Hand-over note after the visit to the network installer

The customer wires offices and schools. They need a small lockable indoor wall box in which one incoming fibre cable meets patch cords, with room for one LGX-118 plate or cassette. They expect to take 3,000 a year.

**What it must fit**
- Plate 129.5 x 28.7 mm, on two push fasteners 118 mm apart with 6.35 mm grommets. Cassette bodies reach 104 mm wide, 28.7 mm high and 130 mm deep. Plugs go in with up to 30 N, and swapping a cassette takes no tools.
- Cable from above or below through an M20 gland, often with plugs already on it. Its strength member is 1 to 3 mm thick. A 100 N pull must not reach the fibres.
- Four 5 mm wall screws and a padlock with a 6 mm shackle. Once locked, the wall screws must be covered.

**Use**
- Fibre slack coils at no less than 30 mm radius.
- Cords leave upward or downward. Plugs need 80 mm in front of the plate, sheltered from knocks.
- The door opens at least 160 degrees, stays where it is left, catches when pushed shut and releases by hand with at most 20 N.
- Shut, it takes a 40 N tug at its edge. Open, it takes 50 N of leaning on its edge and still closes.

**Limits**
- 370 mm wide and 170 mm high. The body stands at most 40 mm off the wall, and 60 mm with lock and handle parts.
- 1.5 kg empty.
- Dry indoor air, IP20 with a plate fitted and the cable entries closed.
- Works cost under 15 euro, tooling under 30,000 euro in all.

**Our means**
We weld, punch, machine, die cast, laser cut, mould plastics, fold, paint, plate and form wire, in house or at regular suppliers. Stockists supply fasteners, locks, hinges, seals and extrusions.

# The design

**What the cassette and its plugs demand**

The largest cassette is 130 mm deep and its plugs need 80 mm more, so the line from cassette to cords is at least 210 mm long. It cannot point out of the wall, where 40 mm is allowed, nor downward, where 170 mm is allowed. The cassette therefore lies flat against the wall and draws out sideways.

Behind it I need a fibre loop 60 mm across and a cable anchor. With the anchor's far side 23 mm from the end, that adds up to 23 + 60 + 130 = 213 mm. I make the base 232 mm long. The plate stands across the height, which I set at 150 mm.

The load cases are:
- 100 N on the cable
- 30 N on a plug
- 40 N on the edge of the shut door
- 50 N on the edge of the open door

**A short base under a long door**

One way to shelter the plugs is a base as long as the door. That adds a piece of back and two pieces of wall, 98 mm long, or about 250 g. It would use up the whole mass limit, and the cords would need openings of their own.

Instead the base ends at the plate and the door runs on 98 mm past it, then turns back toward the wall in a rounded return. The cords drop out above or below with nothing to thread through. The overhang has no top or bottom, so the plugs are sheltered from knocks but not locked away.

**Sheet, and how thick**

Moulded halves of this size would need two large moulds, which would take most of the tooling money. Press dies have the same fault at 3,000 a year. Laser-cut and folded DC01 steel needs no large tools of its own.

The two sheets cover about 0.107 m². At 1.5 mm that is 1.26 kg, and the box comes to about 1.3 kg. At 2 mm it would be about 1.7 kg, over the limit. At 1.2 mm bending stress rises by (1.5/1.2)² = 1.56, which the open door cannot spare. So it is 1.5 mm throughout, powder coated.

The corners are folded with a 0.5 mm seam and not welded. IP20 needs no seal, and leaving out the welding saves cost.

**An upright hinge at the front corner**

A hinge along the top would let the door fall shut, and the cords would cross it. On the short end the axis is upright, so the door stays where it is left without a stay.

The pin sits at the front corner, 31.85 mm off the wall. The door swings until its free end meets the building's wall, at about 185 degrees.

Five knuckles on the base and six on the door are curled from the sheets themselves, so no hinge is bought. Their bore is 3.3 mm for a 3 mm pin. The pin has a head at each end, so nobody can push it out of a padlocked box.

**Where the shut door rests**

At the open end, two tabs turn inward and carry the plate. Each ends in a front lip 14 mm long, turned back toward the hinge. The door stops on these lips and stays 0.8 mm off the top and bottom walls, so scatter in the folds does not make it bind near the hinge.

The tabs are 108 mm apart, for the 104 mm cassette. If one tab takes the whole 30 N of a plug, its root sees 30 x 15.5 / 6.45 = 72 N/mm². No frame across the opening is needed.

**A latch that catches by itself**

A turn-knob has to be turned to close, and doors get left open. A sprung slide latch catches when pushed.

It sits close to the end of the base, because the door's edge has leverage over it. A 40 N tug at 327 mm from the pin puts 40 x 327 / 216 = 61 N on the pawl. Halfway along the base it would be nearly twice that.

The pawl reaches 2.8 mm behind the upper lip. A thumb moves it 5 mm, which clears the lip by 2.2 mm. The spring has 0.6 mm wire, 10 active coils and a rate of 0.81 N/mm. It is squeezed 5.9 mm at rest and 10.9 mm at full stroke, which gives 4.8 to 8.9 N.

The case is moulded in acetal and the slider in PA6, a pair that runs dry. Its two small moulds are still to be quoted. The case snaps into the door without screws.

**Holding the cable by its core**

The entries are notches 20.5 mm wide, open to the front, so a cable with plugs on it is laid in and not threaded through.

Just inside each notch stands a turned steel post, 9 mm across and 20 mm high. The strength member passes through its cross hole and an M5 x 6 screw presses on it. At a friction of 0.2 on two faces, 250 N of screw force holds 2 x 0.2 x 250 = 100 N. That takes about 0.25 N m, well within a hand screwdriver.

The post stands 7.5 mm beside the cable's axis, so the fibres run on past it. Its hole is turned 20 degrees toward the gland. The pull goes through post and back wall into the wall screws.

**Wall screws and padlock**

The four screw holes are 122 mm apart in height. Heads of 9.5 mm then stay 56 mm from the centre line, outside the cassette's 52 mm.

A tab from the bottom wall passes through a slot in the door and takes the shackle. The shut door covers the wall screws.

**Making and assembling**

- Base and door: laser cut, curled, folded and coated, with the post seats and knuckle bores masked. Holes keep away from bends, and bends get reliefs.
- Posts: turned, cross drilled and plated.
- Pin: headed from wire.
- Spring: coiled.
- Clamp screws: bought, ISO 7045.

Order of assembly:
1. Press the posts into the back wall, spin their skirts over and run in the screws.
2. Put spring and slider into the latch case. Hold the slider back and snap the latch into the door from outside.
3. Interleave the knuckles, slide the pin in from the top and spin its second head.

**Check against the brief**

- Size: met. 330 x 150 mm, against 370 x 170. The door face is 35 mm off the wall, against 40, and the latch rim 36.2 mm. The grip reaches 40.2 mm and the padlock tab 51.5 mm, against 60.
- Mass: met, about 1.3 kg against 1.5.
- LGX slot: not yet sure. A 28.7 mm cassette clears the back by only 0.3 mm, which coat and fold scatter can use up, so the plate holes must move forward. The push fasteners need no tools.
- Plug push, 30 N: met, 72 N/mm² against a yield of at least 140.
- Cable entries: met, one above and one below, 20.5 mm wide for M20.
- Cable pull, 100 N: the post's riveted skirt sees about 60 N/mm², against 235 for S235. The back wall's bending there has to be worked out. The clamp's grip is to be tested.
- Fibre loop: met. 39 mm radius, against 30, fits behind the deepest cassette.
- Room for plugs: met, at least 92 mm, against 80, in front of a 1.5 mm plate, measured at the bend of the return.
- Door angle: met, about 185 degrees on the wall, against 160. It stays put if the wall is plumb; how much lean the hinge's friction holds must be worked out.
- Catching and release: the spring asks 8.9 N at most, of the 20 N allowed. Friction is to be tested. Pushing the door shut may take 15 to 40 N at the latch.
- 40 N on the shut edge: to be tested. The upper tab sees about 150 N/mm² at its plate hole, over the 140 at which soft DC01 may yield, so steel with a higher assured yield must be named. I expect the door to bend at about 70 N.
- 50 N on the open edge: to be tested. I expect a set of a few tenths of a millimetre. Near 100 N the end wall would fold, because its corners are unwelded. If the door no longer closes after 50 N, they must be welded.
- Padlock: met, with a 10 mm hole for the 6 mm shackle. If the latch is slid back, the door can still lift 4.5 mm at the tab and about 9 mm at its free edge.
- Wall screws covered: met only while a plate is fitted. The plate's fasteners can still be reached from above and below. With the plate out, two screws lie 30 mm inside the opening, so the fasteners need a guard.
- IP20: met. The gaps left are under 6 mm, against 12.5 mm. Coat and plating suit dry indoor air.
- Cost and tooling: not costed; quotes must show under 15 and 30,000 euro before release. Folding without welds or large dies, curled knuckles, no seal and only two small moulds serve both.

design.py (build123d, millimetres) builds the pieces and their assembly, and ends with product, the parts list, where each made piece names the folder of its shop programs. Its other words: bodies: what moves as one, the first standing still; joins: how the copies of a body hold; joints: a tree, each at 0 in the pose drawn; after: joints that move first; holds_by: the pair that keeps a setting, or hand, or load; stops: copies that meet at the end of a range; springs: their two ends; order: each copy with the way it comes from, and how far; show: about six seconds of the product at work; stands: false if it is held, hung or bolted down; mounted: what a wall, door or bench holds; set: formed after fitting; comes_out: pulls right out; yearly: how many are made in a year; spec: the ratings, loads, sizes and flows of such a product; aside: pushed off its place meanwhile; tools: tool points with their payload.

FILE: design.py
from math import acos, atan2, degrees, hypot, radians, tan

from build123d import *


# Box: x runs from the hinge end; depths are counted forward from the wall
LENGTH, HEIGHT, DEPTH = 330, 150, 35
BASE_L = 232
T, BEND_R = 1.5, 1.5  # sheet thickness and inside radius
DOOR_GAP = 0.8  # the shut door lies on the lips and stays this far off the walls
LIP_D = DEPTH - T
WALL_D = LIP_D - DOOR_GAP
SEAM, RELIEF, SLIT = 0.5, 3.8, 1.5  # gap at a folded corner, corner relief and bend relief, sizes
FIX_D, FIX_XS, FIX_PITCH = 6, (46, 202), 122  # for M5 wall screws
ENTRY_W, ENTRY_X, ENTRY_Y = 20.5, 25.5, 18  # for an M20 cable gland
TIE_L, TIE_W, TIE_XS, TIE_YS = 13, 3.5, (139, 168, 197), (10.5, 20.5)

# LGX-118 slot, for a plate of 129.5 x 28.7 on two push fasteners; a cassette 28.7 high clears the back
LGX_PITCH, LGX_HOLE, LGX_GAP, LGX_Y = 118, 6.6, 108, 16.2  # the coated holes take a grommet of 6.35
TAB_H = (HEIGHT - LGX_GAP) / 2
LIP_L, LIP_R, LIP_STEP = 14, 3, 2.5  # the walls step back under the lips

# Padlock tab, for a 6 mm shackle; it steps up to the door's slot
HASP_X, HASP_Y, HASP_W, HASP_HOLE, HASP_RISE = 162, 40.5, 22, 10, 2.5
HASP_ANGLE, HASP_KNEE, HASP_ROOT = 25, 32.5, 24  # slope and top of the step, end of its reliefs
HASP_FOOT = HASP_KNEE - HASP_RISE / tan(radians(HASP_ANGLE))
HASP_Z = HASP_RISE + T / 2
SLOT_L, SLOT_W, SLOT_Z = 28, 4, 4  # the tab lies low in the slot, so that the door may settle

# Hinge: the pin slides through all knuckles, and has a head at each end
PIN_D, PIN_HEAD_D, PIN_HEAD_H = 3, 4.8, 1
CURL_R, CURL_ANGLE = 1.65, 290
KNUCKLES, KNUCKLE_PITCH, KNUCKLE_GAP, KNUCKLE_L = 5, 27.5, 15, 14
KNUCKLE_ZS = [HEIGHT / 2 + (i - (KNUCKLES - 1) / 2) * KNUCKLE_PITCH for i in range(KNUCKLES)]
DOOR_SETBACK = 4.5  # from the pin to the door's edge between its knuckles
BASE_SETBACK = 4  # the same edge of the base
HINGE_X, HINGE_Y = T + CURL_R, LIP_D - CURL_R
HINGE_NOTCH_X, HINGE_NOTCH_Y = 9, 27.5  # the walls clear the door's end knuckles

# Door
RETURN_R, RETURN_D = 9, 34
CORNER_R = 1
DOOR_FACE = CURL_R + T  # from the pin to its outer face
OPEN = 136.5
FULLY_OPEN = 180 + degrees(acos(DOOR_FACE / hypot(HINGE_X, BASE_SETBACK)) - atan2(HINGE_X, BASE_SETBACK))  # against the end wall

# Anchors for a strength member of 1 to 3: the screw presses it into a cradle in the solid floor of the tapped hole
POST_D, POST_H, POST_CHAMFER, POST_X, POST_PITCH = 9, 20, 0.5, 18, 90
POST_ZS = [(HEIGHT - POST_PITCH) / 2, (HEIGHT + POST_PITCH) / 2]
POST_AIM = 20  # from upright, so that each cross hole points at its gland
POST_TURNS = [side * (90 - POST_AIM) for side in (-1, 1)]
THREAD_D, THREAD_PITCH, THREAD_MOUTH, BORE_DEPTH = 5, 0.8, 5.4, 6.5  # M5
UNDERCUT_D, UNDERCUT_L = 5.2, 2.4  # the thread runs out into it
CROSS_D, CRADLE = 3.2, 0.1
CROSS_H = POST_H - BORE_DEPTH - CRADLE + CROSS_D / 2
SPIGOT_D, SPIGOT_FLAT, SINK_D = 7.5, 3.3, 8.5  # knurled against turning; its flat aims the cross hole
SKIRT_BORE, SKIRT_MOUTH, SKIRT_ROOT, DRILL_ANGLE = 5.8, 7, 0.3, 118  # hollow rivet, spun over flush with the back
SKIRT_POINT = SKIRT_BORE / 2 / tan(radians(DRILL_ANGLE / 2))
SCREW_L, SCREW_POINT, HEAD_D, HEAD_H, HEAD_RIM, HEAD_CROWN = 6, 0.6, 9.5, 3.7, 1.5, 5.7  # ISO 7045 M5, length
RECESS_L, RECESS_W, RECESS_DEPTH = 4.9, 1, 2.6
SCREW_H = POST_H + THREAD_PITCH
SCREW_RANGE = [360 * (POST_H - SCREW_H + lift) / THREAD_PITCH for lift in (0, SCREW_L + 1)]  # seated, right out

# Slide latch: x runs from the pawl end of the door's cut-out, y inward from the door's outer face
LATCH_X, LATCH_Z = 216, 138
CASE_L, CASE_W, CASE_H = 25.6, 15, 12
SPLIT_X, SPLIT_W, RIB_W, RIB_H = -12.2, 1.6, 1.8, 0.5
WALL, DRAFT, FILLET, FIT, LAND = 1.2, 0.6, 0.4, 0.2, 0.6
CUTOUT_L, CUTOUT_W = CASE_L + 2 * FIT, CASE_W + 2 * FIT
BEZEL_L, BEZEL_W, BEZEL_R = 30, 19, 2
TUNNEL_W, TUNNEL_H, TUNNEL_END = CASE_W - 2 * WALL, 10.4, WALL - FIT - CASE_L
ARM_W, ARM_SLIT, ARM_TIP, ARM_ROOT, BARB, BARB_L = 4, 1, T + 0.3, 9.7, 0.7, 5.5  # snap arms, with room for the door's coat
ARM_X = SPLIT_X + SPLIT_W / 2 + ARM_W / 2  # in the pawl's half, which the lip pushes outward as the door shuts
STROKE, PLAY, RUNNER_Y, RUNNER_T = 5, 0.35, 0.5, 0.9
SLIDER_L = -TUNNEL_END - STROKE
CUP_L, CUP_W, CUP_R, CHANNEL_W = 10, 10.8, 1.5, 6.6
GRIP_L, GRIP_W, GRIP_T, GRIP_H = 4.5, 8, 1.6, 4  # thumb grip, and how far it stands out of the bezel
GRIP_X = WALL - CUP_L
WINDOW_W, WINDOW_END = GRIP_W + 1, GRIP_X - GRIP_L - STROKE - 0.5
PAWL_L, PAWL_W = STROKE - FIT, 10.4  # it reaches 2.8 behind the upper lip, and goes right back into the case
CATCH_Y, PAWL_LEAD = 2 * T + 0.5, 1  # catch face, with room for the coats, and a lead-in that takes up the latch's play
WIRE, SPRING_D, COILS, SPRING_FREE, SPRING_Y = 0.6, 6, 10, 20.5, 6
SPRING_L = -TUNNEL_END - CUP_L
PEG_D, PEG_L, PEG_T = 4.4, 2, 0.9  # cross-shaped seat of the spring

POSTS = [Pos(POST_X, -T, z) * Rot(90, 0, 0) * Rot(0, 0, turn) for z, turn in zip(POST_ZS, POST_TURNS)]
MIN, MID, MAX = Align.MIN, Align.CENTER, Align.MAX


def folded(*corners, radius=BEND_R):
    """Section of the sheet, from the corners of its middle line."""
    with BuildSketch(mode=Mode.PRIVATE) as section:
        with BuildLine():
            FilletPolyline(*corners, radius=radius + T / 2)
        trace(line_width=T)
    return section.sketch


def curl(start, turn):
    """Section of a knuckle about the origin."""
    with BuildSketch(mode=Mode.PRIVATE) as section:
        with BuildLine():
            CenterArc((0, 0), CURL_R + T / 2, start, turn)
        trace(line_width=T)
    return section.sketch


def across(y):
    """A plane that faces +y."""
    return Plane(origin=(0, y, 0), x_dir=(1, 0, 0), z_dir=(0, 1, 0))


def spigot(tail=None):
    """A post's spigot as it fills its seat; with a tail (diameter, flat, length), as it is before riveting."""
    diameter, flat, length = tail or (SPIGOT_D, SPIGOT_FLAT, T)
    with BuildPart() as rivet:
        Cylinder(diameter / 2, length, align=(MID, MID, MAX))
        split(bisect_by=Plane.YZ.offset(flat), keep=Keep.BOTTOM)
        if not tail:
            with Locations((0, 0, -T)):
                Cone(SINK_D / 2, SINK_D / 2 - T, T, align=(MID, MID, MIN))
    return rivet.part


def make_base():
    mid, seat = T / 2, spigot()
    with BuildPart() as base:
        # Back, top and bottom walls
        with BuildSketch(Plane.YZ):
            add(folded((-WALL_D, mid), (-mid, mid), (-mid, HEIGHT - mid), (-WALL_D, HEIGHT - mid)))
        extrude(amount=BASE_L - T - SEAM)

        # Cable entries, tie slots, and room for the hinge, the lips and the end bends
        with BuildSketch():
            with Locations((ENTRY_X, -WALL_D)):
                SlotCenterToCenter(2 * (WALL_D - ENTRY_Y), ENTRY_W, rotation=90)
            with Locations([(x, -y) for x in TIE_XS for y in TIE_YS]):
                SlotOverall(TIE_L, TIE_W)
            with Locations((0, -HINGE_NOTCH_Y)):
                Rectangle(HINGE_NOTCH_X, DEPTH, align=(MIN, MAX))
            with Locations((BASE_L, LIP_STEP - LIP_D)):
                Rectangle(LIP_L + SEAM, DEPTH, align=(MAX, MAX))
            with Locations((0, 0), (BASE_L, 0)):
                Rectangle(2 * RELIEF, 2 * RELIEF)
        extrude(amount=HEIGHT, mode=Mode.SUBTRACT)

        # End wall and its knuckles
        with BuildSketch(Plane.XY.offset(T + SEAM)):
            add(folded((RELIEF, -mid), (mid, -mid), (mid, BASE_SETBACK - HINGE_Y)))
        extrude(amount=HEIGHT - 2 * (T + SEAM))
        with BuildSketch(*[Plane(origin=(HINGE_X, -HINGE_Y, z)) for z in KNUCKLE_ZS]):
            add(curl(180, CURL_ANGLE))
            with Locations((-HINGE_X, 0)):
                Rectangle(T, BASE_SETBACK, align=(MIN, MIN))
        extrude(amount=KNUCKLE_L / 2, both=True)

        # LGX tabs with their lips; between them the back runs out flush
        with BuildSketch(Plane.XY, Plane.XY.offset(HEIGHT - TAB_H)):
            add(folded((BASE_L - RELIEF, -mid), (BASE_L - mid, -mid), (BASE_L - mid, mid - LIP_D), (BASE_L - LIP_L, mid - LIP_D)))
        extrude(amount=TAB_H)
        lip_corners = base.edges().filter_by(Axis.Y).filter_by_position(Axis.X, BASE_L - LIP_L, BASE_L - LIP_L)
        fillet(lip_corners.sort_by(Axis.Z)[1:3], LIP_R)
        with Locations(Plane(origin=(BASE_L, -LGX_Y, HEIGHT / 2), x_dir=(0, 0, 1), z_dir=(1, 0, 0))):
            with GridLocations(LGX_PITCH, 0, 2, 1):
                Hole(LGX_HOLE / 2, depth=T)
        with Locations((BASE_L, 0, HEIGHT / 2)):
            Box(RELIEF, T, LGX_GAP - 2 * SLIT, align=(MAX, MAX, MID))

        # Corner reliefs
        with Locations([(x, 0, z) for x in (0, BASE_L) for z in (0, HEIGHT)]):
            Box(2 * RELIEF, 2 * RELIEF, 2 * RELIEF, mode=Mode.SUBTRACT)

        # Padlock tab
        with Locations((HASP_X, -HASP_ROOT, 0)):
            Box(HASP_W + 2 * SLIT, DEPTH, T, align=(MID, MAX, MIN), mode=Mode.SUBTRACT)
        with BuildSketch(Plane.YZ.offset(HASP_X)):
            add(folded((-HASP_ROOT, mid), (-HASP_FOOT, mid), (-HASP_KNEE, HASP_Z), (-HASP_Y, HASP_Z)))
        extrude(amount=HASP_W / 2, both=True)
        with BuildSketch(Plane(origin=(HASP_X, -HASP_Y, HASP_RISE))):
            Circle(HASP_W / 2)
            Rectangle(HASP_W, HASP_W, align=(MID, MAX), mode=Mode.INTERSECT)
        extrude(amount=T)
        with Locations((HASP_X, -HASP_Y, HASP_Z)):
            Hole(HASP_HOLE / 2, depth=T)

        # Holes for the wall screws
        with Locations(across(0) * Pos(0, -HEIGHT / 2)):
            with Locations([(x, side * FIX_PITCH / 2) for x in FIX_XS for side in (-1, 1)]):
                Hole(FIX_D / 2, depth=T)

        # Countersunk seats of the posts, each with a flat
        with Locations(POSTS):
            add(seat, mode=Mode.SUBTRACT)
    return base.part


def make_door():
    """About the hinge pin, as it lies when shut."""
    mid, end = T / 2 - DOOR_FACE, LENGTH - HINGE_X - T / 2
    with BuildPart() as door:
        # Knuckle, panel and rounded return
        with BuildSketch():
            add(folded((0, mid), (end, mid), (end, RETURN_D - DOOR_FACE), radius=RETURN_R))
            add(curl(270, -CURL_ANGLE))
        extrude(amount=HEIGHT)
        fillet(door.edges().filter_by(Axis.X).group_by(Axis.Y)[-1], CORNER_R)

        # Gaps for the knuckles of the base and the heads of the pin, padlock slot and latch cut-out
        with BuildSketch(Plane.XZ):
            with Locations([(0, z) for z in KNUCKLE_ZS]):
                Rectangle(2 * DOOR_SETBACK, KNUCKLE_GAP)
            with Locations((0, 0), (0, HEIGHT)):
                Rectangle(2 * DOOR_SETBACK, 2 * PIN_HEAD_H)
            with Locations((HASP_X - HINGE_X, SLOT_Z)):
                Rectangle(SLOT_L, SLOT_W)
            with Locations((LATCH_X - HINGE_X, LATCH_Z)):
                Rectangle(CUTOUT_L, CUTOUT_W, align=(MAX, MID))
        extrude(amount=DOOR_FACE + T, both=True, mode=Mode.SUBTRACT)
    return door.part


def make_hinge_pin(tail=None):
    """With a tail (its length below the door's last knuckle) it is the pin before riveting."""
    with BuildPart() as pin:
        with Locations((0, 0, HEIGHT)):
            Cylinder(PIN_HEAD_D / 2, PIN_HEAD_H, align=(MID, MID, MAX))
            Cylinder(PIN_D / 2, HEIGHT - PIN_HEAD_H + (tail or 0), align=(MID, MID, MAX))
        if not tail:
            Cylinder(PIN_HEAD_D / 2, PIN_HEAD_H, align=(MID, MID, MIN))
    return pin.part


def make_anchor_post(tail=None):
    """Its shoulder lies on z = 0, and +x points at the gland. With a tail it is the post before riveting."""
    rivet = spigot(tail)
    with BuildPart() as post:
        Cylinder(POST_D / 2, POST_H, align=(MID, MID, MIN))
        chamfer(post.edges().sort_by(Axis.Z)[-1], POST_CHAMFER)

        # Spigot, drilled out to a thin skirt that is spread into the countersink
        add(rivet)
        with BuildSketch(Plane.XZ):
            Polygon((0, -2 * T), (SKIRT_BORE / 2, -2 * T), (SKIRT_BORE / 2, -SKIRT_ROOT), (0, SKIRT_POINT - SKIRT_ROOT), align=None)
        revolve(axis=Axis.Z, mode=Mode.SUBTRACT)
        if not tail:
            with Locations((0, 0, -T)):
                Cone(SKIRT_MOUTH / 2, SKIRT_MOUTH / 2 - T, T, align=(MID, MID, MIN), mode=Mode.SUBTRACT)

        # Tapped hole with a flat floor and an undercut, and the cross hole for the strength member
        with Locations((0, 0, POST_H)):
            CounterSinkHole(THREAD_D / 2, THREAD_MOUTH / 2, depth=BORE_DEPTH, counter_sink_angle=90)
        with Locations((0, 0, POST_H - BORE_DEPTH)):
            Cylinder(UNDERCUT_D / 2, UNDERCUT_L, align=(MID, MID, MIN), mode=Mode.SUBTRACT)
        with Locations(Plane.YZ * Pos(0, CROSS_H)):
            Hole(CROSS_D / 2)
    return post.part


def make_clamp_screw():
    with BuildPart() as screw:
        Cylinder(THREAD_D / 2, SCREW_L, align=(MID, MID, MAX))
        chamfer(screw.edges().sort_by(Axis.Z)[0], SCREW_POINT)

        # Pan head with a cross recess
        with BuildSketch(Plane.XZ):
            with BuildLine():
                rim, crown = (HEAD_D / 2, HEAD_RIM), (HEAD_CROWN / 2, HEAD_H)
                Polyline(crown, (0, HEAD_H), (0, 0), (HEAD_D / 2, 0), rim)
                TangentArc(rim, crown, tangent=(0, 1))
            make_face()
        revolve(axis=Axis.Z)
        with BuildSketch(Plane.XZ, Plane.YZ):
            with Locations((0, HEAD_H - RECESS_DEPTH / 2)):
                Trapezoid(RECESS_L, RECESS_DEPTH, 60, rotation=180)
        extrude(amount=RECESS_W / 2, both=True, mode=Mode.SUBTRACT)
    return screw.part


def tunnel_room():
    """The room in which the slider runs, less the peg that seats the spring."""
    with BuildPart() as tunnel:
        with BuildSketch(Plane.YZ.offset(-FIT).reverse()):
            Rectangle(TUNNEL_H, TUNNEL_W, align=(MIN, MID))
        extrude(amount=CASE_L - WALL, taper=DRAFT)
        fillet(tunnel.edges().group_by(Axis.X)[1], FILLET)
        with BuildSketch(Plane.YZ.offset(TUNNEL_END)):
            with Locations((SPRING_Y, 0)):
                Rectangle(PEG_D, PEG_T)
                Rectangle(PEG_T, PEG_D)
        extrude(amount=PEG_L, mode=Mode.SUBTRACT)
    return tunnel.part


def make_latch_case():
    tunnel = tunnel_room()
    beside_rib = [(SPLIT_X, CASE_H, side * (RIB_W + CASE_W) / 2) for side in (-1, 1)]
    with BuildPart() as case:
        # Box, with a lead-in for the cut-out; its rear half is lower and carries a rib
        with BuildSketch(across(0)):
            with Locations((-CUTOUT_L / 2, 0)):
                Rectangle(CASE_L, CASE_W)
        extrude(amount=CASE_H, taper=DRAFT)
        chamfer(case.edges().group_by(Axis.Y)[-1], FILLET)
        with Locations(beside_rib):
            Box(CASE_L, RIB_H, CASE_W, align=(MAX, MAX, MID), mode=Mode.SUBTRACT)

        # Bezel; the grip's slot is open at the pawl end, where the slider goes in
        with BuildSketch(across(0)):
            with Locations((-CUTOUT_L / 2, 0)):
                RectangleRounded(BEZEL_L, BEZEL_W, BEZEL_R)
        extrude(amount=-WALL)
        chamfer(case.edges().group_by(Axis.Y)[0], FILLET)
        with BuildSketch(across(0)):
            with Locations((WINDOW_END, 0)):
                RectangleRounded(BEZEL_L, WINDOW_W, FILLET, align=(MIN, MID))
        extrude(amount=WALL, both=True, mode=Mode.SUBTRACT)

        # Barbs that snap behind the door
        with BuildSketch(Plane.YZ.offset(ARM_X)):
            root, crest = (CASE_W - WALL) / 2, CASE_W / 2 + BARB
            Polygon((ARM_TIP, root), (ARM_TIP + BARB_L, root), (ARM_TIP + LAND, crest), (ARM_TIP, crest), align=None)
            mirror(about=Plane.XZ)
        extrude(amount=ARM_W / 2, both=True)
        add(tunnel, mode=Mode.SUBTRACT)

        # Slits free a snap arm in each side
        with BuildSketch(Plane.XY.offset(CUP_W / 2), Plane.XY.offset(-CUP_W / 2 - CASE_W)):
            with Locations((ARM_X, 0)):
                Rectangle(ARM_W, ARM_TIP, align=(MID, MIN))
            with Locations((ARM_X + ARM_W / 2, 0)):
                Rectangle(ARM_SLIT, ARM_ROOT, align=(MIN, MIN))
            with Locations((SPLIT_X, 0)):
                Rectangle(SPLIT_W, ARM_ROOT, align=(MID, MIN))
        extrude(amount=CASE_W, mode=Mode.SUBTRACT)

        # The wide slit runs on through the back, up to the rib
        with Locations(beside_rib):
            Box(SPLIT_W, CASE_H - ARM_ROOT, CASE_W, align=(MID, MAX, MID), mode=Mode.SUBTRACT)
    return case.part


def make_latch_slider():
    back, half, slope = TUNNEL_H - PLAY, TUNNEL_W / 2 - PLAY, tan(radians(DRAFT))
    with BuildPart() as slider:
        # Runner plate, which tapers with the tunnel and passes under the tips of the snap arms
        with BuildSketch(across(RUNNER_Y)):
            rear = half - slope * SLIDER_L
            Polygon((0, -half), (0, half), (-SLIDER_L, rear), (-SLIDER_L, -rear), align=None)
        extrude(amount=RUNNER_T)

        # Cup, and the cheeks between which the spring lies; their top follows the tunnel's roof
        with BuildSketch(across(RUNNER_Y + RUNNER_T)) as body:
            Rectangle(CUP_L, CUP_W, align=(MAX, MID))
            Rectangle(SLIDER_L, CHANNEL_W + 2 * WALL, align=(MAX, MID))
            with Locations((-CUP_L, 0)):
                Rectangle(SLIDER_L, CHANNEL_W, align=(MAX, MID), mode=Mode.SUBTRACT)
            fillet(body.vertices().group_by(Axis.X)[1], FILLET)
        extrude(amount=TUNNEL_H, taper=DRAFT)

        # Pawl: a flat catch face with a lead-in, and three ramps that the lip pushes aside
        with BuildSketch():
            Polygon((-WALL / 2, CATCH_Y), (PAWL_L - PAWL_LEAD, CATCH_Y), (PAWL_L, CATCH_Y + PAWL_LEAD), (0, back), (-WALL / 2, TUNNEL_H), align=None)
        extrude(amount=PAWL_W / 2, both=True)
        split(bisect_by=Plane(origin=(0, back, 0), z_dir=(-slope, 1, 0)), keep=Keep.BOTTOM)
        with BuildSketch(across(CATCH_Y + WALL)):
            with GridLocations(0, (PAWL_W - WALL) / 2, 1, 2):
                RectangleRounded(2 * PAWL_L, (PAWL_W - 3 * WALL) / 2, FILLET, align=(MIN, MID))
        extrude(amount=back, taper=-DRAFT, mode=Mode.SUBTRACT)

        # Hollow
        with BuildSketch(across(RUNNER_Y)):
            with Locations((-CUP_L / 2, 0)):
                RectangleRounded(CUP_L - 2 * WALL, CUP_W - 2 * WALL, CUP_R)
        extrude(amount=back - RUNNER_Y - WALL, taper=DRAFT, mode=Mode.SUBTRACT)
        fillet(slider.edges(Select.LAST).group_by(Axis.Y)[-1], FILLET)

        # Thumb grip behind the hollow, braced by two sloping ribs
        top = -WALL - GRIP_H
        with BuildSketch(Plane.XZ.offset(-RUNNER_Y)):
            with Locations((GRIP_X, 0)):
                RectangleRounded(GRIP_L, GRIP_W, FILLET, align=(MAX, MID))
            with Locations((GRIP_X - GRIP_T, 0)):
                RectangleRounded(GRIP_L, GRIP_W - 2 * WALL, FILLET, align=(MAX, MID), mode=Mode.SUBTRACT)
        extrude(amount=RUNNER_Y - top, taper=DRAFT)
        with BuildSketch():
            Polygon((GRIP_X - GRIP_L, top), (GRIP_X - GRIP_T + FILLET, top), (GRIP_X - GRIP_L, -WALL), align=None)
            Polygon((GRIP_X - FILLET, top), (GRIP_X, top), (GRIP_X, top + FILLET), align=None)
        extrude(amount=GRIP_W, both=True, mode=Mode.SUBTRACT)
    return slider.part


def make_latch_spring():
    with BuildPart() as spring:
        with BuildSketch():
            Circle(SPRING_D / 2)
            Circle(SPRING_D / 2 - WIRE, mode=Mode.SUBTRACT)
        extrude(amount=SPRING_L)
    return spring.part


HINGE = Pos(HINGE_X, -HINGE_Y, 0)
DOOR = HINGE * Rot(0, 0, -OPEN)
LATCH = DOOR * Pos(LATCH_X - HINGE_X, -DOOR_FACE, LATCH_Z)
ALONG = Vector(1, 0, 0).rotate(Axis.Z, -OPEN)  # toward the door's free end
INWARD = Vector(0, 1, 0).rotate(Axis.Z, -OPEN)

if __name__ == "__main__":
    post, screw = make_anchor_post(), make_clamp_screw()
    assembly = Compound(children=[
        Location() * make_base(),  # Base-1
        DOOR * make_door(),  # Door-1
        HINGE * make_hinge_pin(),  # Hinge pin-1
        *[place * post for place in POSTS],  # Anchor post
        *[place * Pos(0, 0, SCREW_H) * screw for place in POSTS],  # Clamp screw
        LATCH * make_latch_case(),  # Latch case-1
        LATCH * make_latch_slider(),  # Latch slider-1
        LATCH * Pos(TUNNEL_END, SPRING_Y, 0) * Rot(0, 90, 0) * make_latch_spring(),  # Latch spring-1
    ])

BLACK_POWDER, BLACK_PLASTIC = "#332d29 paint", "#38322f plastic"
product = {
    "name": "Mini wall-mount fibre enclosure",
    "yearly": 3000,

    "pieces": {
        "Base": {"folder": "base", "material": "steel DC01", "finish": BLACK_POWDER},
        "Door": {"folder": "door", "material": "steel DC01", "finish": BLACK_POWDER},
        "Hinge pin": {"folder": "hinge_pin", "material": "cold-heading steel C10C", "finish": "blackened steel", "set": True},
        "Anchor post": {"folder": "anchor_post", "material": "mild steel S235", "finish": "zinc steel", "set": True},
        "Clamp screw": {"bought": f"ISO7045 M{THREAD_D}x{SCREW_L}"},
        "Latch case": {"folder": "latch_case", "material": "acetal (POM)", "finish": BLACK_PLASTIC},
        "Latch slider": {"folder": "latch_slider", "material": "PA6", "finish": BLACK_PLASTIC},
        "Latch spring": {"folder": "latch_spring", "material": "spring steel", "finish": "blackened steel"},
    },
    "bodies": {
        "base": ["Base-1", "Anchor post-1", "Anchor post-2"],
        "door": ["Door-1", "Hinge pin-1", "Latch case-1", "Latch spring-1"],
        "slider": ["Latch slider-1"],
        "lower screw": ["Clamp screw-1"],
        "upper screw": ["Clamp screw-2"],
    },
    "joins": [
        ["Anchor post-1", "Base-1", "stake"],
        ["Anchor post-2", "Base-1", "stake"],
        ["Hinge pin-1", "Door-1", "stake"],
        ["Latch case-1", "Door-1", "snap"],
    ],
    "joints": [
        # The range is that of the box alone; on a wall the door meets the wall at about 185 degrees from shut.
        {"name": "door", "type": "hinge", "on": "base", "moves": "door", "at": HINGE.position, "axis": [0, 0, 1],
         "range": [OPEN - FULLY_OPEN, OPEN], "after": {"latch": STROKE}, "holds_by": ["Latch slider-1", "Base-1"]},
        {"name": "latch", "type": "slide", "on": "door", "moves": "slider", "at": LATCH.position, "axis": -ALONG, "range": [0, STROKE]},
        *[{"name": f"{side} clamp", "type": "screw", "on": "base", "moves": f"{side} screw", "at": place.position, "axis": [0, -1, 0],
           "pitch": THREAD_PITCH, "range": SCREW_RANGE, "comes_out": True} for side, place in zip(("lower", "upper"), POSTS)],
    ],
    "stops": [
        {"joint": "door", "at": OPEN, "between": ["Door-1", "Base-1"]},
        {"joint": "door", "at": OPEN - FULLY_OPEN, "between": ["Door-1", "Base-1"]},
        {"joint": "latch", "at": 0, "between": ["Latch slider-1", "Door-1"]},
        {"joint": "latch", "at": STROKE, "between": ["Latch slider-1", "Latch case-1"]},
        {"joint": "lower clamp", "at": SCREW_RANGE[0], "between": ["Clamp screw-1", "Anchor post-1"]},
        {"joint": "upper clamp", "at": SCREW_RANGE[0], "between": ["Clamp screw-2", "Anchor post-2"]},
    ],
    "springs": [{"copy": "Latch spring-1", "from": ["door", (LATCH * Pos(TUNNEL_END, SPRING_Y)).position],
                 "to": ["slider", (LATCH * Pos(-CUP_L, SPRING_Y)).position]}],
    "order": [
        {"put": ["Base-1"]},
        {"put": ["Anchor post-1", "Anchor post-2"], "from": [0, -1, 0], "travel": 40},
        {"put": ["Clamp screw-1", "Clamp screw-2"], "from": [0, -1, 0], "travel": 30},
        {"group": "door", "steps": [
            {"put": ["Latch case-1"]},
            {"put": ["Latch spring-1"], "from": ALONG, "travel": 30},
            {"put": ["Latch slider-1"], "from": ALONG, "travel": 30},
            {"put": ["Door-1"], "from": INWARD, "travel": 15, "aside": {"Latch slider-1": -ALONG * STROKE}},
        ]},
        {"put": ["@door"], "from": ALONG, "travel": 20},
        {"put": ["Hinge pin-1"], "from": [0, 0, 1], "travel": HEIGHT},
    ],
    "show": [
        {"move": {"upper clamp": 1080, "lower clamp": 1080}, "seconds": 0.6},
        {"move": {"upper clamp": 0, "lower clamp": 0}, "seconds": 0.6},
        {"move": {"door": OPEN - 5}, "seconds": 1.5},
        {"move": {"latch": STROKE}, "seconds": 0.2},
        {"move": {"door": OPEN}, "seconds": 0.3},
        {"move": {"latch": 0}, "seconds": 0.6},
        {"move": {"latch": STROKE}, "seconds": 0.6},
        {"move": {"door": 0}, "seconds": 1.6},
        {"move": {"latch": 0}, "seconds": 0.2},
    ],
    "stands": False,
    "mounted": ["Base-1"],
    "spec": {
        "size": [None, None, HEIGHT],
        "grams": 1300,
        "ip": 20,  # with a plate fitted and both cable entries closed
        "mates": [["Base-1", f"holes {LGX_PITCH}"]],  # LGX-118 slot
        # The box comes off when the installer's four wall screws are undone; they are no part of it
        "swap": {"pull": [0, -1, 0], "grip": "Base-1", "tools": True},
        "loads": [
            {"on": "Anchor post-1", "newtons": 100, "way": [0, 0, -1]},  # pull of the cable
            {"on": "Anchor post-2", "newtons": 100, "way": [0, 0, 1]},
            {"on": "Base-1", "newtons": 30, "way": [-1, 0, 0], "at": [BASE_L, -LGX_Y, (HEIGHT + LGX_PITCH) / 2]},  # push of a plug
        ],
    },
}
